We supply complete feed axes to a large machine-tool manufacturer. We need an AC servo motor that drives a screw or belt pulley and holds the axis when the supply is off. Some axes are vertical, so a power failure must not let the load drop.

Our contract is reopened every year. Bearings and shaft seals must therefore be catalogue sizes that any dealer can supply, and the motor must exchange bolt for bolt with those already in the field.

The motor works in coolant spray and air of up to 40 °C, without a fan, on a metal plate of 400 × 400 × 20 mm. Our drive, in its cabinet, supplies three-phase 220 V, 24 V to free the held axis and 5 V for position feedback. It reads 2,500 lines a turn, an index and three commutation signals, all as RS-422 pairs. Our cables come from above. They fit size 28 round receptacles with a 40 mm square flange, of 7 and 15 ways. Motors are stored without cables, and the openings must then stay closed with nothing loose to lose.

The maker is a motor works. The volume of 12,000 a year pays for tooling, but assembly is by hand, with bench presses and simple fixtures.

| Item | Target or limit |
|---|---|
| Torque, rated / peak | 5 / 15 N m |
| Speed, power | 2,500 rpm, 1.3 kW |
| Load across the shaft, 33 mm ahead of the mounting face | 900 N |
| Load along the shaft | 300 N |
| Holding torque, unpowered | at least 8 N m |
| Length behind the mounting face | at most 210 mm |
| Height above the shaft's axis, openings closed | at most 140 mm |
| Mass | at most 10 kg |
| Protection | IP65 |
| Run-out of mounting face to shaft | at most 0.10 mm |
| Machine's mounting | 130 mm square; pilot 110 h7, 5 high; four M8 on a 145 mm circle |
| Shaft end | 22 h6, ending 57 mm from the face; key 6 × 6 × 40 |

**Design reasoning**

Torque and speed agree with the power: 5 N m at 262 rad/s is 1.3 kW. The belt load decides the bearings. I put their centres 13 and 105 mm behind the mounting face, so 900 N acting 33 mm ahead of it loads the front one with 900 × 138 / 92 = 1,350 N and the rear one with 450 N.

A smaller motor with a 3:1 reducer would have to run at 7,500 rpm and would put gear backlash into the axis. I drive directly, with permanent magnets on the rotor.

**Getting 5 N m into a short body**

The stator is 116 mm outside, 72 in the bore and 55 long, with twelve teeth facing eight poles. Each tooth has its own coil of 44 turns, and four in series make a phase. The coil ends stand 10.6 mm beyond the iron. A winding spread over many slots must cross three phases at each end. At 7 mm a bundle that is about 21 mm, so the motor grows by some 20 mm and nearly uses up the length limit.

I estimate 0.77 mWb in a tooth, which is 1.5 T over 9.5 × 55 mm. Then 1.5 × 4 pole pairs × 176 turns × 0.77 mWb × 1.41 gives 1.15 N m per ampere, so 5 A give 5.75 N m. At full speed the windings generate 4 × 262 × 176 × 0.77 mWb = 142 V peak a phase, or 174 V rms between lines, under the 220 V supply.

Cogging repeats every 15 degrees, so the magnets stand in two rings 7.5 degrees apart. The rotor sheet's tongue is 3.75 degrees off a pole. Turning half the stack over gives the offset with one die. A magnet of 13.5 g pulls outward with about 31 N at 2,500 rpm; it is bonded, and a 0.3 mm aramid band holds it as well. That leaves 0.7 mm of running clearance.

**A body between two castings**

Iron in place of aluminium would add about 3 kg on housing, flange and shield alone, and break the mass limit. A housing die cast in one piece needs 0.7 degrees of draft over 108 mm, so 1.3 mm a side would have to be turned out of its bore. I take a 6063-T6 extrusion, sawn and bored, with fifteen fins on each side. Its recessed corners leave 2.4 mm beside a 13 mm M8 head.

The stator is shrunk in 0.18 mm tight. At 180 °C the bore opens by 0.43 mm, so the stack drops in. With the whole motor 100 K warmer, aluminium outgrows steel by 0.13 mm. An H7 bore can take 0.035 more, which leaves 0.015 for the sheets' tolerance, still to be set.

Front flange, rear shield, rear housing and power block are die cast in A380, with 0.5 mm of stock on most turned faces and pockets that keep the walls even. Four M5 × 120 screws pull flange, housing and shield together from the front. Screwing each end to the housing separately would take eight screws and two sets of threads.

The front bearing is a 6205, held both ways. Its seat is 0.02 mm tight, but 60 K of warming loosens it by 0.03, so it is also bonded. The rear 6204 floats against a wave washer, and an O-ring in its seat stops the outer ring from creeping. The C45 shaft carries 41 N m at the front bearing, or 27 MPa on 25 mm.

**Holding a hanging axis**

Springs apply the brake and 24 V releases it, so a power failure holds the load. With one friction face, 8 N m needs 8 / (0.35 × 0.0296) = 772 N of spring. I expect the magnet to pull only about 660 N when hot, at low voltage and with a worn gap. Two faces solve this: six springs of 82 N give 2 × 0.35 × 492 × 0.0296 = 10.2 N m.

The magnet's yoke is turned mild steel. It sits in a dish of the shield, 17 mm ahead of the shield's rear face. Bolted to that face instead, it would make the motor 203 mm long.

The friction disc slides on a sintered hub with 18 teeth. The hub's teeth are not finished after sintering, so the disc is broached 0.15 mm wider than a tooth. Three spacers, sorted into sets by length, set the 0.2 mm air gap.

**A position signal clean of dust and run-out**

A bought optical encoder sits on a 1:10 taper at the shaft's rear end. Bolted down rigidly, it would take the shaft's run-out in its own small bearings. A 0.3 mm stainless mount with crossed leaves gives at roughly 60 to 80 N/mm, so 0.02 mm of run-out costs under 2 N. A wall with a shaft seal keeps lining dust out of the encoder's room.

**Wires and water**

Both receptacles point up, the power one on a hollow block and the signal one on a block cast with the rear housing. Phases and brake end in keyed plugs under the power block, so no lead is fished through a closed motor. The brake plug has its own hole, and earth has its own screw. The block's bare feet and pads carry earth to the receptacle's shell and limit how far the gaskets are squeezed. Each cap is one rubber moulding with its strap and the receptacle's gasket, so it can't be lost. O-rings seal flange, shield, rear housing and lid, and a 25 × 40 × 7 lip seal closes the shaft.

**Tooling and assembly**

Stator and rotor each take 110 sheets, over 1.3 million of each a year, which calls for progressive dies. Brake plate, armature and disc are blanked, and plate and armature are then ground.

The brake hub needs about 5 kN to press on, by estimate. I press it onto the bare rotor with the shaft on an anvil, before the rotor enters the motor, so that no bearing race carries the force. At 28.5 mm across, it then passes through the yoke's 30 mm bore. Rotor and flange go together next, then housing with stator, shield with yoke, the rest of the brake, rear housing and encoder. With the brake lifted, direct current holds the rotor on a pole while the encoder's hub is turned to its index and bolted. Plugs, block, caps, receptacles and lid follow, and the lip seal goes in from the front near the end.

**Against the brief**

- Rated torque, speed and power: not shown yet. Hot magnets lose about a tenth of the 5.75 N m and the offset rings 3%, so the hot flux must be calculated; a longer stack would add torque. Peak torque: to be tested, above all at full speed, where only 46 V remain for the winding's own drop. That drop must be calculated first.
- Continuous running at 40 °C: to be tested. I estimate 110 °C in the winding, against 155 for class F; the encoder, rated to 105, needs an estimate too.
- Shaft loads: met for strength: 26 MPa in the front circlip's groove, about 80 with the notch, against C45's fatigue limit near 250; 300 N along the shaft against the 6205's static 7.8 kN. Under 900 N at a constant 2,500 rpm the front bearing's calculated life is (14.0 / 1.35)³ million turns, about 7,400 hours. The buyer must state the hours; a 6305 in a wider boss would be the remedy for such duty.
- Holding torque: met by calculation, 10.2 N m against 8, and 9.9 with the gap worn to 0.3 mm. Hot release is to be tested.
- Length: met, 186 of 210 mm. Height: met, 121.4 of 140 mm over the closed caps.
- Mass: met by estimate, 8.5 of 10 kg, to be weighed.
- IP65: to be tested, once the lip seal, drawn facing the motor, is turned toward the spray.
- Run-out: missed at worst. With both spigots at their loosest, opposite play of 0.076 mm, over 92 mm between bearings, tilts a 130 mm face by 0.107, slightly too much. Every motor must therefore be set before its brake is built up, while the shaft still turns freely: with the tie screws only lightly tightened, the shield is tapped sideways until a dial gauge on the turning shaft reads at most 0.10 mm across the mounting face, and the face is gauged again once they are tight. The assembly order still lacks this step.
- Mounting, shaft end, receptacles, supplies and encoder signals: met as specified, with pilot 110 h7, four 9 mm holes on 145 mm and shaft 22 h6.
- Catalogue bearings and seals, and captive closures: met.

Three weaknesses stay open until the buyer has judged them. Spline and armature notches let the held shaft turn by up to about 0.95 degrees. The brake holds less than the motor's peak torque, so the drive must remove torque once the brake is on. And resetting a worn brake means taking off the encoder and setting its zero again.

design.py (build123d, millimetres) builds the pieces and their assembly, and ends with product, the parts list, where each made piece names the folder of its shop programs. Its other words: bodies: what moves as one, the first standing still; joins: how the copies of a body hold; joints: a tree, each at 0 in the pose drawn; after: joints that move first; flexible: thin and springy; stops: copies that meet at the end of a range; springs: their two ends; cables: drawn only; order: each copy with the way it comes from, and how far; show: about six seconds of the product at work; stands: false if it is held, hung or bolted down; mounted: what a wall, door or bench holds; in_place: wound, tied or threaded where it sits; yearly: how many are made in a year; spec: the ratings, loads, sizes and flows of such a product; drives: what moves each axis; tools: tool points with their payload; tolerances: datums, sizes and fits that matter, by piece. Part 1 of 2:

FILE: design.py
"""AC servo motor, 130 mm flange: 5 N m, 2,500 rpm, 220 V, with holding brake and incremental encoder.

The shaft lies along x and the mounting face is x = 0. Pieces on the shaft's axis are built along their
own z (rearward), with their y upward. Turned contours are lists of (radius, z).
"""
from math import atan2, cos, degrees, pi, radians, sin, sqrt, tan

from build123d import *


# ---- Main lengths
FRAME = 130
AXIS_H = FRAME / 2
FLANGE_T, HOUSING_L, SHIELD_T, REAR_L = 14, 108, 12, 52
X_SHIELD = FLANGE_T + HOUSING_L
X_REAR = X_SHIELD + SHIELD_T
X_END = X_REAR + REAR_L
NOTCH, NOTCH_BEVEL = 41, 49  # corner recesses, which clear the heads of the mounting bolts

# ---- Shop allowances
STOCK = 0.5  # on the machined faces of die castings
DRAFT_OUT, DRAFT_IN, DRAFT_CORE, DRAFT_LONG = 1.5, 3, 2, 0.7
LEAD, CAST_R = 0.5, 0.6  # lead-in chamfer, inside corners of castings
PLAY, SNUG, TIGHT, BEARING_TIGHT, SHRINK = 0.1, 0.02, 0.06, 0.01, 0.18  # on diameters; the shrink fit still grips when the whole motor is 100 K warmer
PITCH = {2: 0.4, 3: 0.5, 4: 0.7, 5: 0.8, 6: 1.0}
CLEAR = {2: 2.2, 3: 3.4, 4: 4.5, 5: 5.5}
WASHER_T, LOCK_T, LUG_SHEET = {3: 0.5, 4: 0.8}, 0.5, 0.8
CORD, GROOVE_W, GROOVE_DEPTH, GROOVE_AT = 2, 2.6, 1.5, 1.2  # O-rings on the spigots
SPIGOT_L = 6
SPIGOT_PLAY = 0.03  # on the spigots of flange and shield, which line up the two bearings

# ---- Mounting face: 130 frame, pilot 110 h7, four M8 bolts on PCD 145
PILOT_D, PILOT_H, FLANGE_R = 110, 5, 5
MOUNT_PCD, MOUNT_D = 145, 9
POCKETS, POCKET_IN, POCKET_OUT, POCKET_RIB, POCKET_R, POCKET_LIP = 8, 31, 52, 7, 3, 1
WEB = 4
TIE_AT, TIE_BORE_D, TIE_BORE_DEPTH, TIE_L = (34, 56.5), 10.5, 9.5, 120
DOWEL_D, DOWEL_L, DOWEL_IN, DOWEL_HOLE = 4, 10, 6, 4.2
DOWEL_AT, REAR_DOWEL_AT = (-TIE_AT[0], TIE_AT[1]), (36.5, -46.5)

# ---- Bearings and seal: bore, outside, width
FRONT_BEARING, REAR_BEARING, SEAL = (25, 52, 15), (20, 47, 14), (25, 40, 7)  # 6205, 6204, DIN 3760
X_SEAL, X_FRONT_BEARING, X_REAR_BEARING = -4, 5.5, 98
SEAT_TIGHT = 0.02  # N7 seat of the front bearing, which is also bonded
CREEP_CORD, CREEP_GROOVE = 1.5, (2, 1.25, 4)  # O-ring that keeps the floating rear bearing from turning in its warm seat: width, depth, place
X_FRONT_SHOULDER = X_FRONT_BEARING + FRONT_BEARING[2]
FRONT_BOSS_END, FRONT_LIP_R = 25, 18
BORE_CLIP, FRONT_CLIP, CORE_CLIP, HUB_CLIP = (55, 2, 2.15), (23.9, 1.2, 1.3), (28.6, 1.5, 1.6), (16.2, 1, 1.1)  # DIN 472, 471: groove, clip, groove width
WAVE_GAP, WAVE_T, WAVE_PRESS, WAVE_D = 2, 0.6, 0.2, (39, 46.5)

# ---- Housing
HOUSING_W, BODY_R = 129, 62
FINS, FIN_T, FIN_DEPTH, TOP_DEPTH, FIN_R = (0, 6.5, 13, 19.5, 26.5, 31, 35.5, 40), 2, 3, 1.5, 0.5
ROUND_GROOVES = 4  # the inner grooves go down to the round body
FLUTE_R, FLUTE_PITCH, FLUTE_AT = 0.8, 3, 55.5
RAW_BORE, FRONT_BORE, TIE_CHANNEL = 112.5, 114, 6.5
LEADS_AT, LEAD_HOLE_D, X_EARTH = (107, 5), 14, 93
BUSH_BORE, BUSH_L, BUSH_COLLAR, BUSH_BARB, SLEEVE_BORE = 11.5, 7, (17, 1.2), (0.45, 1.5, 4), 4.6
LABEL, X_LABEL = (50, 34, 0.2), 52

# ---- Stator: 12 teeth
STATOR_D, STATOR_BORE, SHEET_T, SHEETS, X_STACK = 116, 72, 0.5, 110, 35
CORE_STEEL = "electrical steel M400-50A"  # stator and rotor: fully processed, with insulating bonding varnish on both faces
STACK_L = SHEETS * SHEET_T
TEETH, TOOTH_W, SHOE_AT, YOKE_AT, SLOT_MOUTH = 12, 9.5, 37.5, 50.5, 3
PEG_AT, PEG_HOLE, PEG_D, PEG_L = 54, 3, 2.8, 3
LINER_T, LINER_OVER, COIL_CORNER = 0.25, 2.5, 1
LANE = 2.6  # between two coils, for the winding needle
WEDGE_W, WEDGE_T, WEDGE_STEM, WEDGE_L = 9, 1, 2.4, 68
CAP_H, FENCE_T, FENCE_H, CHEEK_T, CHEEK_W, CHEEK_H, FOOT_R, FOOT_T = 3.5, 2, 12.5, 1.4, 15, 9.5, 56, 1.5

# ---- Rotor: 8 poles in two rings
POLES, SKEW, CORE_D, CORE_BORE = 8, 7.5, 63, 30
MAGNET_T, MAGNET_EDGE, RIDGE_W, RIDGE_H, BAND_T = 3.5, 1.1, 1.2, 0.8, 0.3
CORE_HOLE_D, CORE_HOLE_AT, TONGUE_W, TONGUE_H = 7, 23, 5, 2
RING_D, RING_T, STACK_SPARE = 62, 3, 0.3  # the spare lets the circlip in behind a long stack

# ---- Shaft: 22 h6 x 57 with an M6 end thread and a DIN 6885 A key
SHAFT_D, SHAFT_OUT, END_THREAD = 22, 57, 16
X_ABUTMENT = -PILOT_H - 0.5  # a pulley's hub stops here, clear of pilot and seal
KEY, X_KEY, KEY_DEPTH, KEY_ANGLE = (6, 40), -33, 3.5, -15
SHOULDER_D, COLLAR_D, COLLAR_L, REAR_SHOULDER_D, NECK_D, HUB_SEAT_D = 31, 36, 4, 25, 19, 17
X_HUB, HUB_L, X_HUB_SEAT_END, HUB_TIGHT = 132, 16, 151, 0.02
HUB_KEY, HUB_KEY_DEPTH, HUB_KEY_TOP = (5, 14), 3, 10.8
SPLINE_TEETH, SPLINE_MODULE, SPLINE_ANGLE, SPLINE_PLAY = 18, 1.5, 30, 0.15  # the disc slides on teeth that stay as sintered
HUB_SPLINE, DISC_SPLINE = (25, 28.5), (25.5, 29.2)  # least and greatest diameter

# ---- Rear shield
DISH_FLOOR, DISH_R, REAR_BOSS_R, SHIELD_HOLE_R = -5, 44, 27.5, 16
REAR_SPIGOT_D, REAR_SPIGOT_L = 96, 5
BRAKE_LEAD_D, BRAKE_LEAD_AT = 6, 31.5

# ---- Brake, all of it
BRAKE_D, YOKE_L, YOKE_BORE, COIL_R, COIL_DEPTH = 84, 20, 30, (23, 32), 14
BRAKE_PCD, SPRING_POCKET, SPRING_DEPTH, HEAD_DEPTH = 74, 7.5, 12, 8
AIR_GAP, ARMATURE_T, CARRIER_T, LINING_T, PLATE_T, PLATE_BORE = 0.2, 6, 2, 1, 4, 35
DISC_D, LINING_BORE, SPACER_D, SPACER_BORE, NOTCH_PLAY = 66, 52, 7, 4.2, 0.2
DISC_T = CARRIER_T + 2 * LINING_T
SPRINGS, SPRING_D, SPRING_WIRE, SPRING_COILS, SPRING_FREE = 6, 7, 1.2, 5, 16
SPRINGS_FROM, YOKE_SCREWS_FROM, PLATE_SCREWS_FROM = 15, 45, 105  # the leads leave at the top, between two holes
SPACER_L = AIR_GAP + ARMATURE_T + DISC_T
X_YOKE = X_SHIELD + DISH_FLOOR
X_POLES = X_YOKE + YOKE_L
X_PLATE = X_POLES + SPACER_L

# ---- Rear housing and lid
REAR_R, REAR_W, REAR_FINS, REAR_FIN_T, REAR_PAD = 50, 102, (19, 25.5, 32), 3.2, 25
REAR_FIN_END = 2  # radius at the fins' rear tips
REAR_ROOT = (84, 2 * REAR_FINS[-1])  # floor of the outermost grooves
LUG_T, LUG_ACROSS, REAR_PCD = 5, 126, 115
CHAMBER_R, ROOM_R, WALL_AT, WALL_T, WALL_HOLE_R = 44, 43.5, 18, 3, 7.5  # the brake's chamber, the encoder's room and the wall between them
DUST_SEAL, DUST_BOSS_R, DUST_BOSS_H = (12, 19, 3), 12.5, 2  # bore, outside, width; it keeps the linings' dust from the encoder
SIGNAL_CORE, SIGNAL_BOSS_R, SIGNAL_HOLE, SIGNAL_HOLE_AT = 33, 3.9, (14, 24), 3
LID_D, LID_T, LID_PCD, LID_CORD, LID_GROOVE = 94, 3, 79, 1.5, (44.5, 46.5, 1.15)
SCREW_RING, SCREW_RING_SEAT = (4, 1), (6, 0.75)  # the lid's screws lie inside its O-ring, so each has one of its own

# ---- Connectors: shell size 28, square flange
BLOCK, BLOCK_H, BLOCK_WALL, BLOCK_R, X_POWER = 43, 30, 3, 3, 100
SIGNAL_TOP, SIGNAL_AT = 67.5, REAR_L - BLOCK / 2
GASKET_T, GASKET_BORE, SQUEEZE = 1.5, 35, 0.8
BLOCK_FOOT_D, BLOCK_FOOT_AT = 3, 27.5  # bare feet, which limit the gasket's squeeze and earth the block
PLUG_FLANGE, PLUG_FLANGE_T, PLUG_PITCH, SHELL_D, SHELL_H = 40, 3, 32, 33, 19
INSERT_D, INSERT_L, CUP_L, PIN_CIRCLE = 26, 6, 5, 8
SEAT_T, SKIRT_D, SKIRT_L, CAP_D, CAP_T, CAP_RINGS = 1.5, 37, 16, 41, 2.5, (11, 15.5)
STRAP_W, TAB_W, TAB_L, CAP_TIGHT = 11, 10, 9, 0.6
PAD_D, PAD_CLEAR = 5.2, 0.2  # bare pads under the receptacles' screws, which limit the gasket's squeeze and earth the shell
PLUG_SEAT = SEAT_T * SQUEEZE
CAP_AT = PLUG_SEAT + PLUG_FLANGE_T + SHELL_H
Z_TOP = AXIS_H + HOUSING_W / 2
Z_BLOCK = Z_TOP + GASKET_T * SQUEEZE
BLOCK_TOPS = [(X_POWER, 0, Z_BLOCK + BLOCK_H), (X_REAR + SIGNAL_AT, 0, AXIS_H + SIGNAL_TOP)]

# ---- Plugs under the power block, all of it
PHASE_SOCKET, PHASE_RIM, PHASE_PLUG, PHASE_KEY, PHASE_PCD = (11.4, 8), (14, 1), (9.6, 10), 4, 5.4  # diameter and length of each; the key is a flat
BRAKE_SOCKET, BRAKE_PLUG, BRAKE_PINS = (8, 15, 6), (6, 20, 4), 2.5  # across, upward, along the shaft
BRAKE_SOCKET_AT, BRAKE_PLUG_HOLE, PLUGGED, CRADLE_T, CRADLE_H = (-8.5, 40), 8.5, 5, 2.5, 2
X_BRAKE_PLUG = X_YOKE - WEB - BRAKE_SOCKET[2] / 2
Z_PHASE_SOCKET = Z_TOP + BUSH_COLLAR[1]

# ---- Encoder, all of it
TAPER = (9, 8, 10)  # 1:10
MOUNT_T, MOUNT_R, MOUNT_WING, MOUNT_FEET, MOUNT_BOSS_H = 0.3, (24, 28), 33, 18, 3
LEAF_W, MOUNT_EAR, MOUNT_PAD, MOUNT_SLOT = 0.8, (16, 22), 7, 3
ENCODER_D, ENCODER_L, ENCODER_BORE, POST_D, POST_H, POST_AT, POSTS_FROM, SHROUD_T = 48, 10.2, 15, 5, 7, 21, 30, 1
ENCODER_HUB_L, CODE_DISC_AT, ENCODER_NECK_D, SETTING_SLOT, JACK_THREAD = 18, 11.5, 12, 2, 6
BOARD_T, BOARD_BORE, HEAD_PINS, HEAD_PIN_PITCH, HEAD_PINS_AT, SOCKET_AT = 1.6, 13, (4, 2), 2, -14, 15
X_WALL = X_REAR + WALL_AT
X_MOUNT = X_WALL + WALL_T + MOUNT_BOSS_H
X_TAPER = X_MOUNT + 1
X_SHAFT_END = X_TAPER + TAPER[2]
X_BOARD = X_MOUNT + MOUNT_T + ENCODER_L + POST_H


# ---------------------------------------------------------------- patterns and shared sketches
def polar(r, angle):
    return r * cos(radians(angle)), r * sin(radians(angle))


def bolt_circle(d, count, start):
    return [polar(d / 2, start + 360 * k / count) for k in range(count)]


def pinwheel(x, y):
    return [(x, y), (-y, x), (-x, -y), (y, -x)]


MOUNT_HOLES = bolt_circle(MOUNT_PCD, 4, 45)
TIE_HOLES = pinwheel(*TIE_AT)
REAR_HOLES = bolt_circle(REAR_PCD, 4, 45)
LID_HOLES = bolt_circle(LID_PCD, 4, 45)
PLUG_HOLES = pinwheel(PLUG_PITCH / 2, PLUG_PITCH / 2)
SPRING_HOLES = bolt_circle(BRAKE_PCD, SPRINGS, SPRINGS_FROM)
YOKE_HOLES = bolt_circle(BRAKE_PCD, 3, YOKE_SCREWS_FROM)
PLATE_HOLES = bolt_circle(BRAKE_PCD, 3, PLATE_SCREWS_FROM)
WING_HOLES = bolt_circle(2 * MOUNT_WING, 2, 0)
FEET_HOLES = bolt_circle(2 * MOUNT_FEET, 2, 90)
POST_HOLES = bolt_circle(2 * POST_AT, 3, POSTS_FROM)
PEG_HOLES = bolt_circle(2 * PEG_AT, 4, 0)
PHASE_POLES = bolt_circle(PHASE_PCD, 3, 0)
POWER_PINS = [*bolt_circle(2 * PIN_CIRCLE, 6, 0), (0, 0)]
SIGNAL_PINS = [*bolt_circle(2 * PIN_CIRCLE + 3, 10, 0), *bolt_circle(PIN_CIRCLE + 1, 5, 18)]
UP = (Align.CENTER, Align.CENTER, Align.MIN)
DOWN = (Align.CENTER, Align.CENTER, Align.MAX)


def half_section(*points, radius=0):
    """A face to revolve about z; radius rounds the corners that lie between its two ends."""
    low, high = min(z for _, z in points), max(z for _, z in points)
    with BuildSketch(Plane.XZ) as section:
        Polygon(*points, align=None)
        if radius:
            fillet(section.vertices().filter_by(lambda v: v.X > 0 and low + 0.01 < v.Y < high - 0.01), radius)
    return section.sketch


def spigot(d, root, tip, play=PLAY):
    """Contour of a spigot with its O-ring groove, from the tip to the root."""
    r, way = (d - play) / 2, 1 if tip > root else -1
    near, far = root + way * GROOVE_AT, root + way * (GROOVE_AT + GROOVE_W)
    floor = d / 2 - GROOVE_DEPTH
    return [(r - LEAD, tip), (r, tip - way * LEAD), (r, far), (floor, far), (floor, near), (r, near), (r, root)]


def blind_hole(d, depth, thread=0):
    """Solid of a hole that goes down from z = 0 and ends in the drill's point; thread: its tapped length."""
    r = (d - PITCH[d]) / 2 if thread else d / 2
    mouth = [(d / 2, 0), (d / 2, -thread), (r, -thread)] if thread else [(r, 0)]
    with BuildPart() as hole:
        revolve(half_section((0, 0), *mouth, (r, -depth), (0, -depth - r / tan(radians(59)))), Axis.Z)
    return hole.part


def facing_front(z):
    """Turns what is drilled from above into what is drilled from below at z."""
    return Location((0, 0, z), (0, 180, 0))


def cross_outline(width):
    """The square with recessed corners that housing and shield share."""
    corner = [(width / 2, NOTCH), (NOTCH_BEVEL, NOTCH), (NOTCH, NOTCH_BEVEL), (NOTCH, width / 2)]
    return [pinwheel(*p)[k] for k in range(4) for p in corner]


def block_room(across, arm, depth):
    """The cross-shaped hollow of a connector block, which leaves a boss for each screw; it narrows from z = 0 to depth."""
    with BuildPart() as hollow:
        for z in (0, depth):
            draft = 2 * z * tan(radians(DRAFT_CORE))
            with BuildSketch(Plane.XY.offset(z)) as section:
                Rectangle(across - draft, arm - draft)
                Rectangle(arm - draft, across - draft)
                fillet(section.vertices(), 0.45 * (across - arm) / 2)
        loft(ruled=True)
        fillet(hollow.edges().group_by(Axis.Z)[-1], 1)
    return hollow.part


def screw_pad():
    with BuildPart() as pad:
        Cone(PAD_D / 2, PAD_D / 2 - 0.1, PLUG_SEAT, align=UP)
    return pad.part


# ---------------------------------------------------------------- front flange
FLANGE_PILOT = [(PILOT_D / 2 - LEAD, -PILOT_H), (PILOT_D / 2, LEAD - PILOT_H), (PILOT_D / 2, 0)]
FLANGE_SEAL_SEAT = [(SEAL[1] / 2 + 1, -PILOT_H), (SEAL[1] / 2, 1 - PILOT_H), (SEAL[1] / 2, X_SEAL + SEAL[2]), (FRONT_LIP_R, X_SEAL + SEAL[2])]
FLANGE_SPIGOT = spigot(FRONT_BORE, FLANGE_T, FLANGE_T + SPIGOT_L, SPIGOT_PLAY)
FRONT_SEAT_R = (FRONT_BEARING[1] - SEAT_TIGHT) / 2
FLANGE_SEAT = [(FRONT_SEAT_R + LEAD, FRONT_BOSS_END), (FRONT_SEAT_R, FRONT_BOSS_END - LEAD), (FRONT_SEAT_R, X_FRONT_BEARING), (FRONT_LIP_R, X_FRONT_BEARING)]


def flange_pockets():
    """The eight pockets in the pilot."""
    with BuildPart() as pockets:
        with BuildSketch(Plane.XY.offset(-PILOT_H)) as outline:
            Circle(POCKET_OUT)
            Circle(POCKET_IN, mode=Mode.SUBTRACT)
            with PolarLocations(POCKET_IN, POCKETS, 180 / POCKETS):
                Rectangle(POCKET_OUT, POCKET_RIB, mode=Mode.SUBTRACT)
            fillet(outline.vertices(), POCKET_R)
        extrude(amount=PILOT_H + FLANGE_T + STOCK - WEB, taper=DRAFT_IN)
        fillet(pockets.edges().group_by(Axis.Z)[-1], 1)
    return pockets.part


def flange_coring():
    """Pockets in the flange's back, which keep the casting's walls even."""
    back, depth, edge = Plane.XY.offset(FLANGE_T + STOCK), FLANGE_T - WEB, FRAME / 2
    with BuildPart() as coring:
        with BuildSketch(back):
            RectangleRounded(FRAME - 6, FRAME - 6, FLANGE_R)
        extrude(amount=-depth, taper=DRAFT_IN)
        with BuildSketch(back):  # what stays: the spigot's ring, a rib on each side, and the bosses of the holes
            Circle(FRONT_BORE / 2 + 1)
        with BuildSketch(back), PolarLocations(edge - 5, 4):
            RectangleRounded(12, 5, 1)
        with BuildSketch(back), PolarLocations(0, 4), Locations((TIE_AT[0] + 5, TIE_AT[1] + 3)):
            RectangleRounded(24, 20, 7)
        with BuildSketch(back), PolarLocations(FRONT_BORE / 2 + 3, 4, degrees(atan2(TIE_AT[1], TIE_AT[0]))):
            RectangleRounded(10, 7, 1)
        with BuildSketch(back), PolarLocations(0, 4), Locations((edge - 7, edge - 7)):
            RectangleRounded(29, 29, 8)
        with BuildSketch(back), Locations((DOWEL_AT[0], DOWEL_AT[1] + 4)):
            SlotCenterToCenter(8, 7.5, rotation=90)
        extrude(amount=-depth, taper=-DRAFT_IN, mode=Mode.SUBTRACT)
        with BuildSketch(back):
            with PolarLocations(MOUNT_PCD / 2, 4, 45), PolarLocations(9.6, 4, -48, 184):
                Circle(2)
        extrude(amount=-depth, taper=DRAFT_IN)
        with BuildSketch(back), PolarLocations((POCKET_IN + POCKET_OUT) / 2 + 0.5, POCKETS, 180 / POCKETS):  # inside the ribs
            SlotOverall(POCKET_OUT - POCKET_IN - 2.5, 3.8)
        extrude(amount=-FLANGE_T - 1, taper=DRAFT_IN)
        with BuildSketch(Plane.XY.offset(X_FRONT_BEARING + 1)) as trough:  # round the seal; its ribs carry the bearing's outer ring
            Circle(SEAL[1] / 2 + 4.6)
            Circle(SEAL[1] / 2 + 1.9, mode=Mode.SUBTRACT)
            with PolarLocations(SEAL[1] / 2 + 3, POCKETS):
                Rectangle(6, WEB, mode=Mode.SUBTRACT)
            fillet(trough.vertices(), 1)
        extrude(amount=-8, taper=DRAFT_IN)
    return coring.part


def flange_casting():
    back, spigot_end, spigot_in = FLANGE_T + STOCK, FLANGE_T + SPIGOT_L, FRONT_BORE / 2 - 4.5
    pilot, rim, seat, seal = PILOT_D / 2 + STOCK, FRONT_BORE / 2 + STOCK, FRONT_BEARING[1] / 2 - STOCK, SEAL[1] / 2 - STOCK
    with BuildPart() as casting:
        with BuildSketch(Plane.XY.offset(back)):
            RectangleRounded(FRAME, FRAME, FLANGE_R)
        extrude(amount=-(back + STOCK), taper=DRAFT_OUT)
        revolve(half_section((0, -PILOT_H), (pilot, -PILOT_H), (pilot + 0.2, -STOCK), (pilot + 3, -STOCK), (pilot + 3, 2), (0, 2), radius=CAST_R), Axis.Z)
        revolve(half_section((0, back - 2), (rim + 0.35, back - 2), (rim, spigot_end), (spigot_in, spigot_end), (spigot_in - 0.4, back), (POCKET_IN + 0.6, back),
                             (POCKET_IN, FRONT_BOSS_END), (0, FRONT_BOSS_END), radius=CAST_R), Axis.Z)
        with BuildSketch(Plane.XY.offset(FLANGE_T)):  # inner ribs
            with PolarLocations((POCKET_IN + spigot_in) / 2, POCKETS):
                Rectangle(spigot_in - POCKET_IN + 3, WEB)
        extrude(amount=SPIGOT_L - 1, taper=DRAFT_IN)
        add(flange_pockets(), mode=Mode.SUBTRACT)
        fillet([edge for mouth in casting.faces().sort_by(Axis.Z)[0].inner_wires() for edge in mouth.edges()], POCKET_LIP)
        add(flange_coring(), mode=Mode.SUBTRACT)
        lip, seal_floor, seat_floor = FRONT_LIP_R - STOCK, X_SEAL + SEAL[2] - STOCK, X_FRONT_BEARING + STOCK
        revolve(half_section((0, -PILOT_H), (seal + 0.15, -PILOT_H), (seal - 0.25, seal_floor), (lip - 0.2, seal_floor), (lip + 0.1, seat_floor), (seat - 0.45, seat_floor),
                             (seat + 0.25, FRONT_BOSS_END), (0, FRONT_BOSS_END), radius=CAST_R), Axis.Z, mode=Mode.SUBTRACT)
        with Locations((0, 0, -STOCK)):  # cored, and cut to size afterwards
            with Locations(*MOUNT_HOLES):
                Cone(MOUNT_D / 2 - 0.2, MOUNT_D / 2 - 0.8, back + STOCK, align=UP, mode=Mode.SUBTRACT)
            with Locations(*TIE_HOLES):
                Cone(TIE_BORE_D / 2 - 0.3, TIE_BORE_D / 2 - 0.8, TIE_BORE_DEPTH, align=UP, mode=Mode.SUBTRACT)
    return casting.part


def make_front_flange():
    with BuildPart() as flange:
        add(flange_casting())
        revolve(half_section(*FLANGE_PILOT, (FRAME, 0), (FRAME, -PILOT_H)), Axis.Z, mode=Mode.SUBTRACT)
        revolve(half_section(*FLANGE_SPIGOT, (FRAME, FLANGE_T), (FRAME, FLANGE_T + SPIGOT_L)), Axis.Z, mode=Mode.SUBTRACT)
        revolve(half_section((0, -PILOT_H), *FLANGE_SEAL_SEAT, *FLANGE_SEAT[::-1], (0, FRONT_BOSS_END)), Axis.Z, mode=Mode.SUBTRACT)
        with Locations((0, 0, X_FRONT_SHOULDER)):
            Cylinder(BORE_CLIP[0] / 2, BORE_CLIP[2], align=UP, mode=Mode.SUBTRACT)
        with Locations(*MOUNT_HOLES):
            Cylinder(MOUNT_D / 2, FLANGE_T, align=UP, mode=Mode.SUBTRACT)
        with Locations(*TIE_HOLES):
            Cylinder(CLEAR[5] / 2, FLANGE_T, align=UP, mode=Mode.SUBTRACT)
            Cylinder(TIE_BORE_D / 2, TIE_BORE_DEPTH, align=UP, mode=Mode.SUBTRACT)
        with Locations((*DOWEL_AT, FLANGE_T)):
            add(blind_hole(DOWEL_D, DOWEL_IN + 1), mode=Mode.SUBTRACT)
    return flange.part


# ---------------------------------------------------------------- housing
STACK_SEAT = X_STACK - FLANGE_T
HOUSING_BORE = [(STATOR_D / 2 + LEAD, HOUSING_L), (STATOR_D / 2, HOUSING_L - 2 * LEAD), (STATOR_D / 2, STACK_SEAT),
                (FRONT_BORE / 2, STACK_SEAT), (FRONT_BORE / 2, 2 * LEAD), (FRONT_BORE / 2 + LEAD, 0)]
BLOCK_THREAD, BLOCK_DRILL = 5.3, 6.3


def housing_profile():
    """The extruded section: fins on both sides, shallow grooves in top and bottom, fluted corner recesses."""
    grooves = [((a + b) / 2, b - a - FIN_T) for a, b in zip(FINS, FINS[1:])]
    with BuildSketch() as profile:
        Polygon(*cross_outline(HOUSING_W), align=None)
        for middle, width in grooves[:ROUND_GROOVES]:
            with GridLocations(HOUSING_W, 2 * middle, 2, 2):
                Rectangle(HOUSING_W / 4, width, mode=Mode.SUBTRACT)
        Circle(BODY_R)
        for middle, width in grooves[ROUND_GROOVES:]:
            with GridLocations(HOUSING_W, 2 * middle, 2, 2):
                Rectangle(2 * FIN_DEPTH, width, mode=Mode.SUBTRACT)
            with GridLocations(2 * middle, HOUSING_W, 2, 2):
                Rectangle(width, 2 * TOP_DEPTH, mode=Mode.SUBTRACT)
        fillet(profile.vertices(), FIN_R)
        with GridLocations(2 * NOTCH, 2 * FLUTE_AT, 2, 2), GridLocations(0, FLUTE_PITCH, 1, 4):
            Circle(FLUTE_R, mode=Mode.SUBTRACT)
        with GridLocations(2 * FLUTE_AT, 2 * NOTCH, 2, 2), GridLocations(FLUTE_PITCH, 0, 4, 1):
            Circle(FLUTE_R, mode=Mode.SUBTRACT)
        with PolarLocations((NOTCH + NOTCH_BEVEL) / sqrt(2), 4, 45), GridLocations(0, FLUTE_PITCH, 1, 3):
            Circle(FLUTE_R, mode=Mode.SUBTRACT)
        Circle(RAW_BORE / 2, mode=Mode.SUBTRACT)
        with Locations(*TIE_HOLES):
            Circle(TIE_CHANNEL / 2, mode=Mode.SUBTRACT)
    return profile.sketch


def on_top(height, along):
    """A plane on top of a piece on the axis: its x runs rearward, its z upward."""
    return Plane((0, height, along), x_dir=(0, 0, 1), z_dir=(0, 1, 0))


def make_housing():
    with BuildPart() as housing:
        extrude(housing_profile(), HOUSING_L, dir=(0, 0, 1))
        revolve(half_section((0, HOUSING_L), *HOUSING_BORE, (0, 0)), Axis.Z, mode=Mode.SUBTRACT)
        with Locations(on_top(HOUSING_W / 2, X_POWER - FLANGE_T)):
            with Locations(*PLUG_HOLES):
                add(blind_hole(3, BLOCK_DRILL, BLOCK_THREAD), mode=Mode.SUBTRACT)
            with Locations((LEADS_AT[0] - X_POWER, LEADS_AT[1])):
                Cylinder(LEAD_HOLE_D / 2, 10, align=DOWN, mode=Mode.SUBTRACT)
            with Locations((X_BRAKE_PLUG - X_POWER, BRAKE_SOCKET_AT[0])):
                Cylinder(BRAKE_PLUG_HOLE / 2, 10, align=DOWN, mode=Mode.SUBTRACT)
            with Locations((X_EARTH - X_POWER, 0)):
                Cylinder(4 / 2, 10, align=DOWN, mode=Mode.SUBTRACT)
        with Locations(DOWEL_AT), Locations((0, 0, HOUSING_L), facing_front(0)):
            add(blind_hole(DOWEL_HOLE, DOWEL_IN), mode=Mode.SUBTRACT)
    return housing.part


def make_label():
    with BuildPart() as label:
        with BuildSketch():
            RectangleRounded(LABEL[0], LABEL[1], 2)
        extrude(amount=LABEL[2])
    return label.part


# ---------------------------------------------------------------- rear shield
REAR_BOSS_END = X_REAR_BEARING - X_SHIELD - 1
WAVE_SEAT = X_REAR_BEARING + REAR_BEARING[2] + WAVE_GAP - X_SHIELD
SHIELD_SPIGOT = spigot(STATOR_D, 0, -SPIGOT_L, SPIGOT_PLAY)
SHIELD_SEAT = [(REAR_BEARING[1] / 2 + LEAD, REAR_BOSS_END), (REAR_BEARING[1] / 2, REAR_BOSS_END + LEAD), (REAR_BEARING[1] / 2, WAVE_SEAT), (SHIELD_HOLE_R, WAVE_SEAT)]
SHIELD_DISH = [(REAR_SPIGOT_D / 2 + LEAD, SHIELD_T), (REAR_SPIGOT_D / 2, SHIELD_T - 2 * LEAD), (REAR_SPIGOT_D / 2, SHIELD_T - SPIGOT_L),
               (DISH_R, SHIELD_T - SPIGOT_L), (DISH_R, DISH_FLOOR + 3), (BRAKE_D / 2 + LEAD, DISH_FLOOR + 3), (BRAKE_D / 2, DISH_FLOOR + 3 - LEAD),
               (BRAKE_D / 2, DISH_FLOOR), (SHIELD_HOLE_R, DISH_FLOOR)]
CREEP_R, CREEP_AT = REAR_BEARING[1] / 2 + CREEP_GROOVE[1], X_REAR_BEARING + CREEP_GROOVE[2] - X_SHIELD
YOKE_BOSS_END, REAR_THREAD, REAR_DRILL = -15, 7.5, 9


def shield_coring():
    """A pocket in the back of each arm, which keeps the casting's walls even."""
    back, depth = Plane.XY.offset(SHIELD_T + STOCK), 7
    with BuildPart() as coring:
        with BuildSketch(back), PolarLocations(FRAME / 2 - 15, 4):
            RectangleRounded(23, 2 * NOTCH - 7, 2)
        extrude(amount=-depth, taper=DRAFT_IN)
        with BuildSketch(back):  # what stays: the seat of the rear housing, and the bosses of the holes
            Circle(STATOR_D / 2 - WEB - 1.5)
        with BuildSketch(back):
            with PolarLocations(0, 4), Locations((TIE_AT[0] + 2, TIE_AT[1] + 2)):
                RectangleRounded(13, 13, 4)
            with Locations((DOWEL_AT[0] - 2, DOWEL_AT[1] + 2)):
                RectangleRounded(11, 11, 3)
            with Locations(REAR_DOWEL_AT):
                RectangleRounded(8, 8, 3)
        extrude(amount=-depth, taper=-DRAFT_IN, mode=Mode.SUBTRACT)
    return coring.part


def shield_casting():
    floor, rim, seat = DISH_FLOOR - WEB, STATOR_D / 2 + STOCK, REAR_BEARING[1] / 2 - STOCK
    trough_in, trough_out, trough_top = DISH_R + WEB, STATOR_D / 2 - WEB, SHIELD_T - SPIGOT_L - WEB + 1
    with BuildPart() as casting:
        with BuildSketch(Plane.XY.offset(-STOCK)) as outline:
            Polygon(*cross_outline(FRAME), align=None)
            fillet(outline.vertices(), 1)
        extrude(amount=SHIELD_T + 2 * STOCK, taper=DRAFT_OUT)
        revolve(half_section((0, 2), (rim + 3, 2), (rim + 3, -STOCK), (rim + 0.25, -STOCK), (rim, -SPIGOT_L), (0, -SPIGOT_L), radius=CAST_R), Axis.Z)
        revolve(half_section((0, 0), (trough_in + 0.5, 0), (trough_in, floor), (REAR_BOSS_R + 0.7, floor), (REAR_BOSS_R, REAR_BOSS_END), (0, REAR_BOSS_END), radius=1), Axis.Z)
        with BuildSketch(Plane.XZ) as trough:
            Polygon((trough_in, floor), (trough_out, floor), (trough_out - 0.7, trough_top), (trough_in + 0.7, trough_top), align=None)
            fillet(trough.vertices().group_by(Axis.Y)[-1], 1)
        revolve(axis=Axis.Z, mode=Mode.SUBTRACT)
        with BuildSketch(Plane.XY.offset(floor)):  # bosses for the brake's screws, tied to the bearing boss
            with PolarLocations(BRAKE_PCD / 2 - 4.5, 3, YOKE_SCREWS_FROM):
                SlotCenterToCenter(9, 8.5)
        extrude(amount=YOKE_BOSS_END - floor, taper=DRAFT_IN)
        with BuildSketch(Plane.XY.offset(floor)), Locations(BRAKE_SOCKET_AT):  # cradle for the brake's socket
            RectangleRounded(BRAKE_SOCKET[0] + 2 * (PLAY + CRADLE_T), 2 * CRADLE_T, 1)
            Rectangle(BRAKE_SOCKET[0] + 2 * PLAY, 2 * CRADLE_T, align=(Align.CENTER, Align.MIN), mode=Mode.SUBTRACT)
        extrude(amount=-CRADLE_H)
        add(shield_coring(), mode=Mode.SUBTRACT)
        with Locations((0, 0, SHIELD_T + STOCK)), Locations(*TIE_HOLES, DOWEL_AT):  # cored, and cut to size afterwards
            Cone(1.4, 1.9, 9, align=DOWN, mode=Mode.SUBTRACT)
        mouth, step, hole = REAR_SPIGOT_D / 2 - STOCK, SHIELD_T - SPIGOT_L + STOCK, SHIELD_HOLE_R - STOCK
        revolve(half_section((0, SHIELD_T + STOCK), (mouth + 0.2, SHIELD_T + STOCK), (mouth - 0.2, step), (DISH_R - 0.3, step), (DISH_R - 0.8, DISH_FLOOR + 3 + STOCK),
                             (BRAKE_D / 2 - 0.4, DISH_FLOOR + 3 + STOCK), (BRAKE_D / 2 - 0.7, DISH_FLOOR + STOCK), (hole + 0.1, DISH_FLOOR + STOCK), (hole - 0.2, WAVE_SEAT - STOCK),
                             (seat - 0.4, WAVE_SEAT - STOCK), (seat + 0.25, REAR_BOSS_END), (0, REAR_BOSS_END), radius=CAST_R), Axis.Z, mode=Mode.SUBTRACT)
    return casting.part


def make_rear_shield():
    with BuildPart() as shield:
        add(shield_casting())
        revolve(half_section(*SHIELD_SPIGOT, (FRAME, 0), (FRAME, -SPIGOT_L)), Axis.Z, mode=Mode.SUBTRACT)
        revolve(half_section((0, REAR_BOSS_END), *SHIELD_SEAT, *SHIELD_DISH[::-1], (FRAME, SHIELD_T), (FRAME, SHIELD_T + 1), (0, SHIELD_T + 1)), Axis.Z, mode=Mode.SUBTRACT)
        with Locations((0, 0, CREEP_AT)):
            Cylinder(CREEP_R, CREEP_GROOVE[0], align=UP, mode=Mode.SUBTRACT)
        with Locations(*TIE_HOLES):
            Cylinder(5 / 2, SHIELD_T, align=UP, mode=Mode.SUBTRACT)
        with Locations((0, 0, DISH_FLOOR)):
            with Locations(*YOKE_HOLES):
                Cylinder(4 / 2, DISH_FLOOR - YOKE_BOSS_END, align=DOWN, mode=Mode.SUBTRACT)
            with Locations((0, BRAKE_LEAD_AT)):
                Cylinder(BRAKE_LEAD_D / 2, WEB, align=DOWN, mode=Mode.SUBTRACT)
        with Locations((0, 0, SHIELD_T)), Locations(*REAR_HOLES):
            add(blind_hole(4, REAR_DRILL, REAR_THREAD), mode=Mode.SUBTRACT)
        with Locations((*REAR_DOWEL_AT, SHIELD_T)):
            add(blind_hole(DOWEL_D, DOWEL_IN + 1), mode=Mode.SUBTRACT)
        with Locations(DOWEL_AT):
            Hole(DOWEL_D / 2)
    return shield.part


# ---------------------------------------------------------------- rear housing and lid
REAR_SPIGOT = spigot(REAR_SPIGOT_D, 0, -REAR_SPIGOT_L)
LID_SEAT = REAR_L - LID_T
LID_RECESS = [(LID_D / 2 + 0.2 + LEAD, REAR_L), (LID_D / 2 + 0.2, REAR_L - LEAD), (LID_D / 2 + 0.2, LID_SEAT)]
LID_THREAD, LID_DRILL = 8, 9.5
DUST_BOSS_END = WALL_AT + WALL_T + DUST_BOSS_H
DUST_SEAT = [(DUST_SEAL[1] / 2 + 0.3, WALL_AT), (DUST_SEAL[1] / 2, WALL_AT + LEAD), (DUST_SEAL[1] / 2, WALL_AT + DUST_SEAL[2] + LEAD),
             (WALL_HOLE_R, WALL_AT + DUST_SEAL[2] + LEAD), (WALL_HOLE_R, DUST_BOSS_END)]


def signal_room():
    """What the side core takes out of the signal block."""
    with BuildPart() as room:
        with BuildSketch(on_top(SIGNAL_TOP, SIGNAL_AT)) as mouth:
            Rectangle(SIGNAL_CORE, SIGNAL_CORE)
            with Locations(*PLUG_HOLES):
                Circle(SIGNAL_BOSS_R, mode=Mode.SUBTRACT)
            fillet(mouth.vertices(), 2)
        extrude(amount=CHAMBER_R - 2 - SIGNAL_TOP, taper=1)
        Cylinder(REAR_R - 2, REAR_L, align=UP, mode=Mode.SUBTRACT)
        with BuildSketch(on_top(REAR_R, SIGNAL_AT + SIGNAL_HOLE_AT)):  # the encoder's plug passes here
            RectangleRounded(*SIGNAL_HOLE, 4)
        extrude(amount=-10, taper=DRAFT_IN)
    return room.part


def fin_ends():
    """What is taken off the fins' rear tips to round them."""
    with BuildPart() as rounded:
        Box(REAR_W - 1, REAR_W - 1, REAR_L, align=UP)
        fillet(rounded.edges().group_by(Axis.Z)[-1], REAR_FIN_END)
    with BuildPart() as ends:
        with Locations((0, 0, REAR_L)):
            Box(FRAME, FRAME, REAR_FIN_END, align=DOWN)
        add(rounded.part, mode=Mode.SUBTRACT)
    return ends.part


def rear_casting():
    rim, wall_back = REAR_SPIGOT_D / 2 + STOCK, WALL_AT + WALL_T
    with BuildPart() as casting:
        bars = [(0, 0, REAR_W, REAR_PAD), (0, -REAR_W / 4, REAR_PAD, REAR_W / 2), (0, 0, *REAR_ROOT), (0, -REAR_ROOT[0] / 4, REAR_ROOT[1], REAR_ROOT[0] / 2)]
        for at in (side * fin for fin in REAR_FINS for side in (1, -1)):
            through = abs(at) == REAR_FINS[-1]  # on top the signal block takes the place of the inner fins
            bars += [(0, at, REAR_W, REAR_FIN_T), (at, 0 if through else -REAR_W / 4, REAR_FIN_T, REAR_W if through else REAR_W / 2)]
        for x, y, width, height in bars:
            with BuildSketch(), Locations((x, y)):
                RectangleRounded(width, height, 1.2)
        extrude(amount=REAR_L, taper=DRAFT_LONG)
        add(fin_ends(), mode=Mode.SUBTRACT)
        with BuildSketch(Plane.XY.offset(-STOCK)) as lugs:
            Rectangle(REAR_W + 1, REAR_W + 1)
            Rectangle(LUG_ACROSS, LUG_ACROSS, rotation=45, mode=Mode.INTERSECT)
            fillet(lugs.vertices(), 3)
        extrude(amount=LUG_T + STOCK, taper=DRAFT_IN)
        Cone(REAR_R, REAR_R - REAR_L * tan(radians(DRAFT_LONG)), REAR_L, align=UP)
        with BuildSketch(on_top(CHAMBER_R, SIGNAL_AT)):
            RectangleRounded(BLOCK, BLOCK, BLOCK_R)
        extrude(amount=SIGNAL_TOP - CHAMBER_R, taper=1)
        fillet(casting.edges().group_by(Axis.Y)[-1], 1)
        with Locations(on_top(SIGNAL_TOP, SIGNAL_AT)), Locations(*PLUG_HOLES):
            add(screw_pad())
        revolve(half_section((0, 0), (rim + 0.25, 0), (rim, -REAR_SPIGOT_L), (0, -REAR_SPIGOT_L)), Axis.Z)
        recess, seat, hole = LID_D / 2 - STOCK, DUST_SEAL[1] / 2 - STOCK, WALL_HOLE_R - STOCK
        seat_floor = DUST_SEAT[2][1] - STOCK
        revolve(half_section((0, -REAR_SPIGOT_L), (CHAMBER_R, -REAR_SPIGOT_L), (CHAMBER_R - 0.9, WALL_AT), (seat + 0.15, WALL_AT), (seat - 0.15, seat_floor), (hole + 0.15, seat_floor),
                             (hole - 0.1, DUST_BOSS_END), (DUST_BOSS_R, DUST_BOSS_END), (DUST_BOSS_R + 0.3, wall_back), (ROOM_R - 0.7, wall_back), (ROOM_R, LID_SEAT + STOCK),
                             (recess, LID_SEAT + STOCK), (recess + 0.3, REAR_L), (0, REAR_L), radius=CAST_R), Axis.Z, mode=Mode.SUBTRACT)
        with BuildSketch(Plane.XY.offset(wall_back)):  # bosses for the lid's screws
            with PolarLocations(LID_PCD / 2 + 2, 4, 45):
                SlotCenterToCenter(4, 8)
        extrude(amount=LID_SEAT + STOCK - wall_back, taper=DRAFT_OUT)
        with BuildSketch(Plane.XY.offset(wall_back)), Locations(*WING_HOLES):  # bosses for the encoder's spring mount
            Circle(4.5)
        extrude(amount=MOUNT_BOSS_H, taper=DRAFT_IN)
        add(signal_room(), mode=Mode.SUBTRACT)
    return casting.part


def make_rear_housing():
    with BuildPart() as housing:
        add(rear_casting())
        revolve(half_section(*REAR_SPIGOT, (FRAME, 0), (FRAME, -REAR_SPIGOT_L)), Axis.Z, mode=Mode.SUBTRACT)
        revolve(half_section((0, WALL_AT), *DUST_SEAT, (0, DUST_BOSS_END)), Axis.Z, mode=Mode.SUBTRACT)
        revolve(half_section((0, REAR_L), *LID_RECESS, (0, LID_SEAT)), Axis.Z, mode=Mode.SUBTRACT)
        with BuildSketch(Plane.XY.offset(LID_SEAT)):
            Circle(LID_GROOVE[1])
            Circle(LID_GROOVE[0], mode=Mode.SUBTRACT)
        extrude(amount=-LID_GROOVE[2], mode=Mode.SUBTRACT)
        with Locations((0, 0, LID_SEAT)), Locations(*LID_HOLES):
            add(blind_hole(3, LID_DRILL, LID_THREAD), mode=Mode.SUBTRACT)
        with Locations((0, 0, WALL_AT)), Locations(*WING_HOLES):
            Cylinder(3 / 2, WALL_T + MOUNT_BOSS_H, align=UP, mode=Mode.SUBTRACT)
        with Locations(*REAR_HOLES):
            Cylinder(CLEAR[4] / 2, LUG_T, align=UP, mode=Mode.SUBTRACT)
        with Locations(REAR_DOWEL_AT):
            Cylinder(DOWEL_HOLE / 2, LUG_T, align=UP, mode=Mode.SUBTRACT)
        with Locations(on_top(SIGNAL_TOP + PLUG_SEAT, SIGNAL_AT)), Locations(*PLUG_HOLES):
            add(blind_hole(3, LID_DRILL, LID_THREAD), mode=Mode.SUBTRACT)
    return housing.part


def make_rear_lid():
    with BuildPart() as lid:
        Cylinder(LID_D / 2, LID_T, align=UP)
        with Locations((0, 0, LID_T)), Locations(*LID_HOLES):
            CounterSinkHole(CLEAR[3] / 2, 2.24 * 3 / 2, counter_sink_angle=90)
        with Locations(*LID_HOLES):
            Cylinder(SCREW_RING_SEAT[0] / 2, SCREW_RING_SEAT[1], align=UP, mode=Mode.SUBTRACT)
    return lid.part


# ---------------------------------------------------------------- connectors
def block_casting():
    with BuildPart() as block:
        with BuildSketch():
            RectangleRounded(BLOCK, BLOCK, BLOCK_R)
        extrude(amount=BLOCK_H, taper=1)
        fillet(block.edges().group_by(Axis.Z)[-1], 1)
        add(block_room(BLOCK - 2 * BLOCK_WALL, PLUG_PITCH - 6, BLOCK_H - BLOCK_WALL), mode=Mode.SUBTRACT)
        with Locations((0, 0, BLOCK_H)):
            Cone(INSERT_D / 2 + 0.8, INSERT_D / 2 + 0.5, BLOCK_WALL, align=DOWN, mode=Mode.SUBTRACT)
            with Locations(*PLUG_HOLES):
                add(screw_pad())
        with PolarLocations(BLOCK_FOOT_AT, 4, 45):
            Cone(BLOCK_FOOT_D / 2 - 0.1, BLOCK_FOOT_D / 2, GASKET_T * SQUEEZE, align=DOWN)
    return block.part


def make_power_block():
    with BuildPart() as block:
        add(block_casting())
        with Locations(*PLUG_HOLES):
            Hole(CLEAR[3] / 2)
    return block.part


def make_block_gasket():
    with BuildPart() as gasket:
        with BuildSketch():
            Rectangle(BLOCK, BLOCK)
            across = 2 * BLOCK_FOOT_AT - BLOCK_FOOT_D - 0.4
            Rectangle(across, across, rotation=45, mode=Mode.INTERSECT)
            Circle(GASKET_BORE / 2, mode=Mode.SUBTRACT)
            with Locations(*PLUG_HOLES):
                Circle(CLEAR[3] / 2, mode=Mode.SUBTRACT)
        extrude(amount=GASKET_T)
    return gasket.part


def make_cap():
    """Cap, strap and the receptacle's gasket in one moulding."""
    loop_r, loop_y = (CAP_AT + CAP_T - 0.5) / 2, -PLUG_FLANGE / 2
    with BuildPart() as cap:
        with Locations((0, 0, CAP_AT)):
            Cylinder(CAP_D / 2, CAP_T, align=UP)
        fillet(cap.edges().filter_by(GeomType.CIRCLE), 1)
        with BuildSketch(Plane.XY.offset(CAP_AT + CAP_T)):
            for r in CAP_RINGS[::-1]:
                Circle(r + 0.5)
                Circle(r - 0.5, mode=Mode.SUBTRACT)
        extrude(amount=-0.5, mode=Mode.SUBTRACT)
        with BuildSketch(Plane.XY.offset(CAP_AT + 0.5)), Locations((0, CAP_D / 2)):
            SlotOverall(2 * TAB_L, TAB_W, rotation=90)
        extrude(amount=SEAT_T)
        with BuildSketch(Plane.XY.offset(CAP_AT)):
            Circle(SKIRT_D / 2)
            Circle((SHELL_D - CAP_TIGHT) / 2, mode=Mode.SUBTRACT)
        extrude(amount=-SKIRT_L)
        with BuildSketch():
            RectangleRounded(PLUG_FLANGE, PLUG_FLANGE, BLOCK_R)
            Circle(SHELL_D / 2, mode=Mode.SUBTRACT)
            with Locations(*PLUG_HOLES):
                Circle(PAD_D / 2 + PAD_CLEAR, mode=Mode.SUBTRACT)
        extrude(amount=SEAT_T)
        with BuildSketch(Plane.YZ), Locations((loop_y + loop_r, loop_r)):
            SlotCenterToCenter(2 * loop_r, 2 * loop_r)
            SlotCenterToCenter(2 * loop_r, 2 * (loop_r - SEAT_T), mode=Mode.SUBTRACT)
            with Locations((2 - loop_r, 0)):
                Rectangle(4 * loop_r, 4 * loop_r, align=(Align.MIN, Align.CENTER), mode=Mode.SUBTRACT)
        extrude(amount=STRAP_W / 2, both=True)
    return cap.part


def receptacle(pins, pin_d):
    """Square-flange circular receptacle; z = 0 is the flange's underside."""
    mouth, depth = PLUG_FLANGE_T + SHELL_H, 14
    with BuildPart() as shell:
        with BuildSketch():
            RectangleRounded(PLUG_FLANGE, PLUG_FLANGE, BLOCK_R)
            with Locations(*PLUG_HOLES):
                Circle(CLEAR[3] / 2, mode=Mode.SUBTRACT)
        extrude(amount=PLUG_FLANGE_T)
        Cylinder(SHELL_D / 2, mouth, align=UP)
        chamfer(shell.edges().group_by(Axis.Z)[-1], LEAD)
        Cylinder(INSERT_D / 2, INSERT_L, align=DOWN)
        with BuildSketch(Plane.XY.offset(mouth)):
            Circle(28 / 2)
            with Locations((28 / 2, 0)):  # polarising key
                Rectangle(3, 2.5, mode=Mode.SUBTRACT)
        extrude(amount=-depth, mode=Mode.SUBTRACT)
        with BuildSketch(Plane.XY.offset(-INSERT_L - CUP_L)), Locations(*pins):
            Circle(pin_d / 2)
        extrude(amount=CUP_L + INSERT_L + mouth - 4)
    return shell.part


def make_power_receptacle():
    return receptacle(POWER_PINS, 2.5)


def make_signal_receptacle():
    return receptacle(SIGNAL_PINS, 1.5)


def make_lead_bush():
    """Two barbed arms catch under the housing's wall."""
    r, (barb, ramp, arm) = (LEAD_HOLE_D - PLAY) / 2, BUSH_BARB
    with BuildPart() as bush:
        revolve(half_section((0, -BUSH_L), (r + barb, -BUSH_L), (r - 0.3, -BUSH_L - ramp), (0, -BUSH_L - ramp)), Axis.Z)
        Box(BUSH_COLLAR[0], arm, 4 * BUSH_L, mode=Mode.INTERSECT)
        Cylinder(r, BUSH_L, align=DOWN)
        with GridLocations(0, arm + 0.6, 1, 2):
            Box(BUSH_COLLAR[0], 0.6, BUSH_L, align=DOWN, mode=Mode.SUBTRACT)
        Cylinder(BUSH_COLLAR[0] / 2, BUSH_COLLAR[1], align=UP)
        Hole(BUSH_BORE / 2)
        fillet(bush.edges().group_by(Axis.Z)[-1], 0.5)
    return bush.part

def make_phase_plug():
    """Three poles; a flat keys it."""
    d, length = PHASE_PLUG
    with BuildPart() as plug:
        with BuildSketch():
            Circle(d / 2)
            with Locations((-PHASE_KEY, 0)):
                Rectangle(d, d, align=(Align.MAX, Align.CENTER), mode=Mode.SUBTRACT)
        extrude(amount=length)
    return plug.part


def make_phase_socket():
    """z = 0 is the underside of its rim."""
    with BuildPart() as socket:
        Cylinder(PHASE_SOCKET[0] / 2, PHASE_SOCKET[1], align=DOWN)
        Cylinder(PHASE_RIM[0] / 2, PHASE_RIM[1], align=UP)
        with Locations((0, 0, PHASE_RIM[1] - PLUGGED)):
            add(make_phase_plug(), mode=Mode.SUBTRACT)
        chamfer(socket.faces().sort_by(Axis.Z)[-1].inner_wires()[0].edges(), LEAD)
    return socket.part


def make_brake_plug():
    """Two poles; two bevelled corners key it. It stands along y."""
    across, length, along = BRAKE_PLUG
    with BuildPart() as plug:
        Box(across, length, along, align=(Align.CENTER, Align.MIN, Align.CENTER))
        chamfer(plug.edges().filter_by(Axis.Y).group_by(Axis.Z)[-1], 1)
    return plug.part


def make_brake_socket():
    with BuildPart() as socket:
        Box(*BRAKE_SOCKET, align=(Align.CENTER, Align.MIN, Align.CENTER))
        with Locations((0, BRAKE_SOCKET[1] - PLUGGED)):
            add(make_brake_plug(), mode=Mode.SUBTRACT)
        chamfer(socket.faces().sort_by(Axis.Y)[-1].inner_wires()[0].edges(), LEAD)
    return socket.part


def make_earth_lug():
    with BuildPart() as lug:
        with BuildSketch():
            Circle(4)
            Rectangle(3.6, 7, align=(Align.CENTER, Align.MIN))
            Circle(4.3 / 2, mode=Mode.SUBTRACT)
        extrude(amount=LUG_SHEET)
        with Locations((0, 7)):
            Cylinder(1.8, 7, align=UP)
    return lug.part


# ---------------------------------------------------------------- stator
def slot_outline():
    """The room for the winding between two teeth; the slot's middle lies on x."""
    half = 180 / TEETH
    tooth = [(SHOE_AT, SHOE_AT * tan(radians(half))), (SHOE_AT, TOOTH_W / 2), (YOKE_AT, TOOTH_W / 2), (YOKE_AT, YOKE_AT * tan(radians(half)))]
    side = [tuple(Vector(*p).rotate(Axis.Z, -half))[:2] for p in tooth]
    with BuildSketch() as slot:
        Polygon(*side, *[(x, -y) for x, y in side[2:0:-1]], align=None)
        fillet(slot.vertices().filter_by(lambda v: abs(v.Y) > 1), 0.6)
    return slot.sketch


def make_stator_sheet():
    with BuildPart() as sheet:
        with BuildSketch():
            Circle((STATOR_D + SHRINK) / 2)
            Circle(STATOR_BORE / 2, mode=Mode.SUBTRACT)
            with PolarLocations(0, TEETH, 180 / TEETH):
                add(slot_outline(), mode=Mode.SUBTRACT)
            with PolarLocations(SHOE_AT, TEETH, 180 / TEETH):
                Rectangle(6, SLOT_MOUTH, mode=Mode.SUBTRACT)
            with Locations(*PEG_HOLES):
                Circle(PEG_HOLE / 2, mode=Mode.SUBTRACT)
        extrude(amount=SHEET_T)
    return sheet.part


def make_slot_liner():
    with BuildPart() as liner:
        with BuildSketch():
            add(slot_outline())
            offset(amount=-LINER_T, kind=Kind.INTERSECTION, mode=Mode.SUBTRACT)
            with Locations((SHOE_AT, 0)):
                Rectangle(6, SLOT_MOUTH, mode=Mode.SUBTRACT)
        extrude(amount=STACK_L / 2 + LINER_OVER, both=True)
    return liner.part


def wedge_profile():
    """Its bar closes the slot's mouth and laps the liner by 3 on each side; its stem stands between the two phases."""
    half = radians(180 / TEETH)
    on_face = lambda depth, y: (depth / cos(half) - abs(y) * tan(half), y)
    under, over = SHOE_AT + LINER_T, SHOE_AT + LINER_T + WEDGE_T
    side = [on_face(under, WEDGE_W / 2), on_face(over, WEDGE_W / 2), on_face(over, WEDGE_STEM / 2), on_face(YOKE_AT - LINER_T - PLAY, WEDGE_STEM / 2)]
    return [on_face(under, 0), *[(x, -y) for x, y in side], *side[::-1]]


def make_slot_wedge():
    with BuildPart() as wedge:
        with BuildSketch():
            Polygon(*wedge_profile(), align=None)
        extrude(amount=WEDGE_L / 2, both=True)
    return wedge.part


def make_end_insulator():
    half = 180 / TEETH
    with BuildPart() as insulator:
        Cylinder(FOOT_R, FOOT_T, align=UP)
        with BuildSketch():
            RegularPolygon(YOKE_AT + FENCE_T, TEETH, major_radius=False, rotation=half)
        extrude(amount=FENCE_H, taper=1)
        with BuildSketch():
            RegularPolygon(YOKE_AT, TEETH, major_radius=False, rotation=half)
        extrude(amount=FENCE_H, taper=-1, mode=Mode.SUBTRACT)
        with BuildPart(mode=Mode.PRIVATE) as tooth:
            with BuildSketch(Plane.YZ.offset(SHOE_AT - CHEEK_T / 2)) as saddle:
                Rectangle(TOOTH_W, CAP_H, align=(Align.CENTER, Align.MIN))
                fillet(saddle.vertices().group_by(Axis.Y)[-1], COIL_CORNER)
            extrude(amount=YOKE_AT - SHOE_AT + CHEEK_T)
            with BuildSketch(), Locations((SHOE_AT - CHEEK_T / 2, 0)):
                Rectangle(CHEEK_T, CHEEK_W)
            extrude(amount=CHEEK_H, taper=1)
        with PolarLocations(0, TEETH):
            add(tooth.part)
        with Locations(*PEG_HOLES):
            Cone(PEG_D / 2 - 0.1, PEG_D / 2, PEG_L, align=DOWN)
    return insulator.part


def coil_build(x):
    """How thick the winding lies on its tooth, x from the axis."""
    half = radians(180 / TEETH)
    return x * tan(half) - LANE / 2 / cos(half) - TOOTH_W / 2 - LINER_T


def make_coil():
    """44 turns on one tooth, which points along x."""
    inner_w, inner_l = TOOTH_W + 2 * LINER_T, STACK_L + 2 * CAP_H
    with BuildPart() as coil:
        for x in (SHOE_AT + LINER_T + WEDGE_T + 0.15, YOKE_AT - LINER_T - 0.15):
            build = coil_build(x)
            with BuildSketch(Plane.YZ.offset(x)):
                RectangleRounded(inner_w + 2 * build, inner_l + 2 * build, COIL_CORNER + build)
        loft(ruled=True)
        with BuildSketch(Plane.YZ):
            RectangleRounded(inner_w, inner_l, COIL_CORNER)
        extrude(amount=YOKE_AT, mode=Mode.SUBTRACT)
    return coil.part


# ---------------------------------------------------------------- rotor
X_COLLAR = X_STACK - RING_T - COLLAR_L
X_CORE_CLIP = X_STACK + STACK_L + RING_T + STACK_SPARE
X_CORE_END = X_REAR_BEARING - 1
TONGUE_WAY = (X_STACK - TONGUE_W / 2, X_CORE_END + TONGUE_W / 2)
X_HUB_KEY = X_HUB + HUB_L / 2
BOLT_THREAD, BOLT_DRILL, CENTRE_D = 10, 12, 5
SHAFT_STEPS = [  # diameter, and where it ends
    (SHAFT_D, X_ABUTMENT), (FRONT_BEARING[0] + BEARING_TIGHT, X_FRONT_SHOULDER), (SHOULDER_D, X_COLLAR), (COLLAR_D, X_COLLAR + COLLAR_L),
    (CORE_BORE + TIGHT, X_CORE_END), (REAR_SHOULDER_D, X_REAR_BEARING), (REAR_BEARING[0] + BEARING_TIGHT, X_REAR_BEARING + REAR_BEARING[2] + 1),
    (NECK_D, X_HUB), (HUB_SEAT_D + HUB_TIGHT, X_HUB_SEAT_END), (DUST_SEAL[0], X_TAPER)]
SHAFT_TAPER = [(TAPER[0] / 2, X_TAPER), (TAPER[1] / 2, X_SHAFT_END)]
SHAFT_GROOVES = [(FRONT_CLIP[0], X_FRONT_BEARING - FRONT_CLIP[2], FRONT_CLIP[2]), (CORE_CLIP[0], X_CORE_CLIP, CORE_CLIP[2]), (HUB_CLIP[0], X_HUB + HUB_L, HUB_CLIP[2])]
SHAFT_KEYWAYS = [  # width (P9 for the keys), length, middle, height of the floor
    (KEY[0] - SNUG, KEY[1], X_KEY, SHAFT_D / 2 - KEY_DEPTH), (HUB_KEY[0] - SNUG, HUB_KEY[1], X_HUB_KEY, HUB_SEAT_D / 2 - HUB_KEY_DEPTH),
    (TONGUE_W, TONGUE_WAY[1] - TONGUE_WAY[0], sum(TONGUE_WAY) / 2, CORE_BORE / 2 - TONGUE_H - 0.2)]


def shaft_contour(ground=(), stock=0):
    """Each step has a lead-in on the side from which its pieces are pushed on; the diameters in ground, and the taper, carry stock."""
    points, start = [], -SHAFT_OUT
    for k, (d, end) in enumerate(SHAFT_STEPS):
        more = stock if d in ground else 0
        r, lead = d / 2 + more, (2 * LEAD if k == 0 or end == X_TAPER else 0.4) + more
        rising, falling = k == 0 or d > SHAFT_STEPS[k - 1][0], end == X_TAPER or d > SHAFT_STEPS[k + 1][0]
        lead = r - NECK_D / 2 if end == X_REAR_BEARING + REAR_BEARING[2] + 1 else lead
        points += [(r - lead, start), (r, start + lead)] if rising else [(r, start)]
        points += [(r, end - lead), (r - lead, end)] if falling else [(r, end)]
        start = end
    points += [(r + stock, z) for r, z in SHAFT_TAPER]
    return list(dict.fromkeys((round(r, 3), round(z, 3)) for r, z in points))


def make_shaft():
    with BuildPart() as shaft:
        revolve(half_section((0, -SHAFT_OUT), *shaft_contour(), (0, X_SHAFT_END)), Axis.Z)
        for d, z, width in SHAFT_GROOVES:
            revolve(half_section((d / 2, z), (COLLAR_D, z), (COLLAR_D, z + width), (d / 2, z + width)), Axis.Z, mode=Mode.SUBTRACT)
        for width, length, middle, floor in SHAFT_KEYWAYS:
            with BuildSketch(on_top(floor, middle)):
                SlotOverall(length, width)
            extrude(amount=COLLAR_D / 2, mode=Mode.SUBTRACT)
        with Locations(facing_front(-SHAFT_OUT)):
            add(blind_hole(6, END_THREAD + 4, END_THREAD), mode=Mode.SUBTRACT)
            Cone(2, 4, 2, align=DOWN, mode=Mode.SUBTRACT)
        with Locations((0, 0, X_SHAFT_END)):
            add(blind_hole(4, BOLT_DRILL, BOLT_THREAD), mode=Mode.SUBTRACT)
            Cone(CENTRE_D / 2 - 1, CENTRE_D / 2, 1, align=DOWN, mode=Mode.SUBTRACT)
    return shaft.part


def key(width, length):
    """DIN 6885 A; it lies along z with its underside on y = 0."""
    with BuildPart() as bar:
        with BuildSketch(on_top(0, 0)):
            SlotOverall(length, width)
        extrude(amount=width)
        chamfer(bar.edges().group_by(Axis.Y)[-1], 0.3)
    return bar.part


def make_output_key():
    return key(*KEY)


def make_brake_key():
    return key(*HUB_KEY)
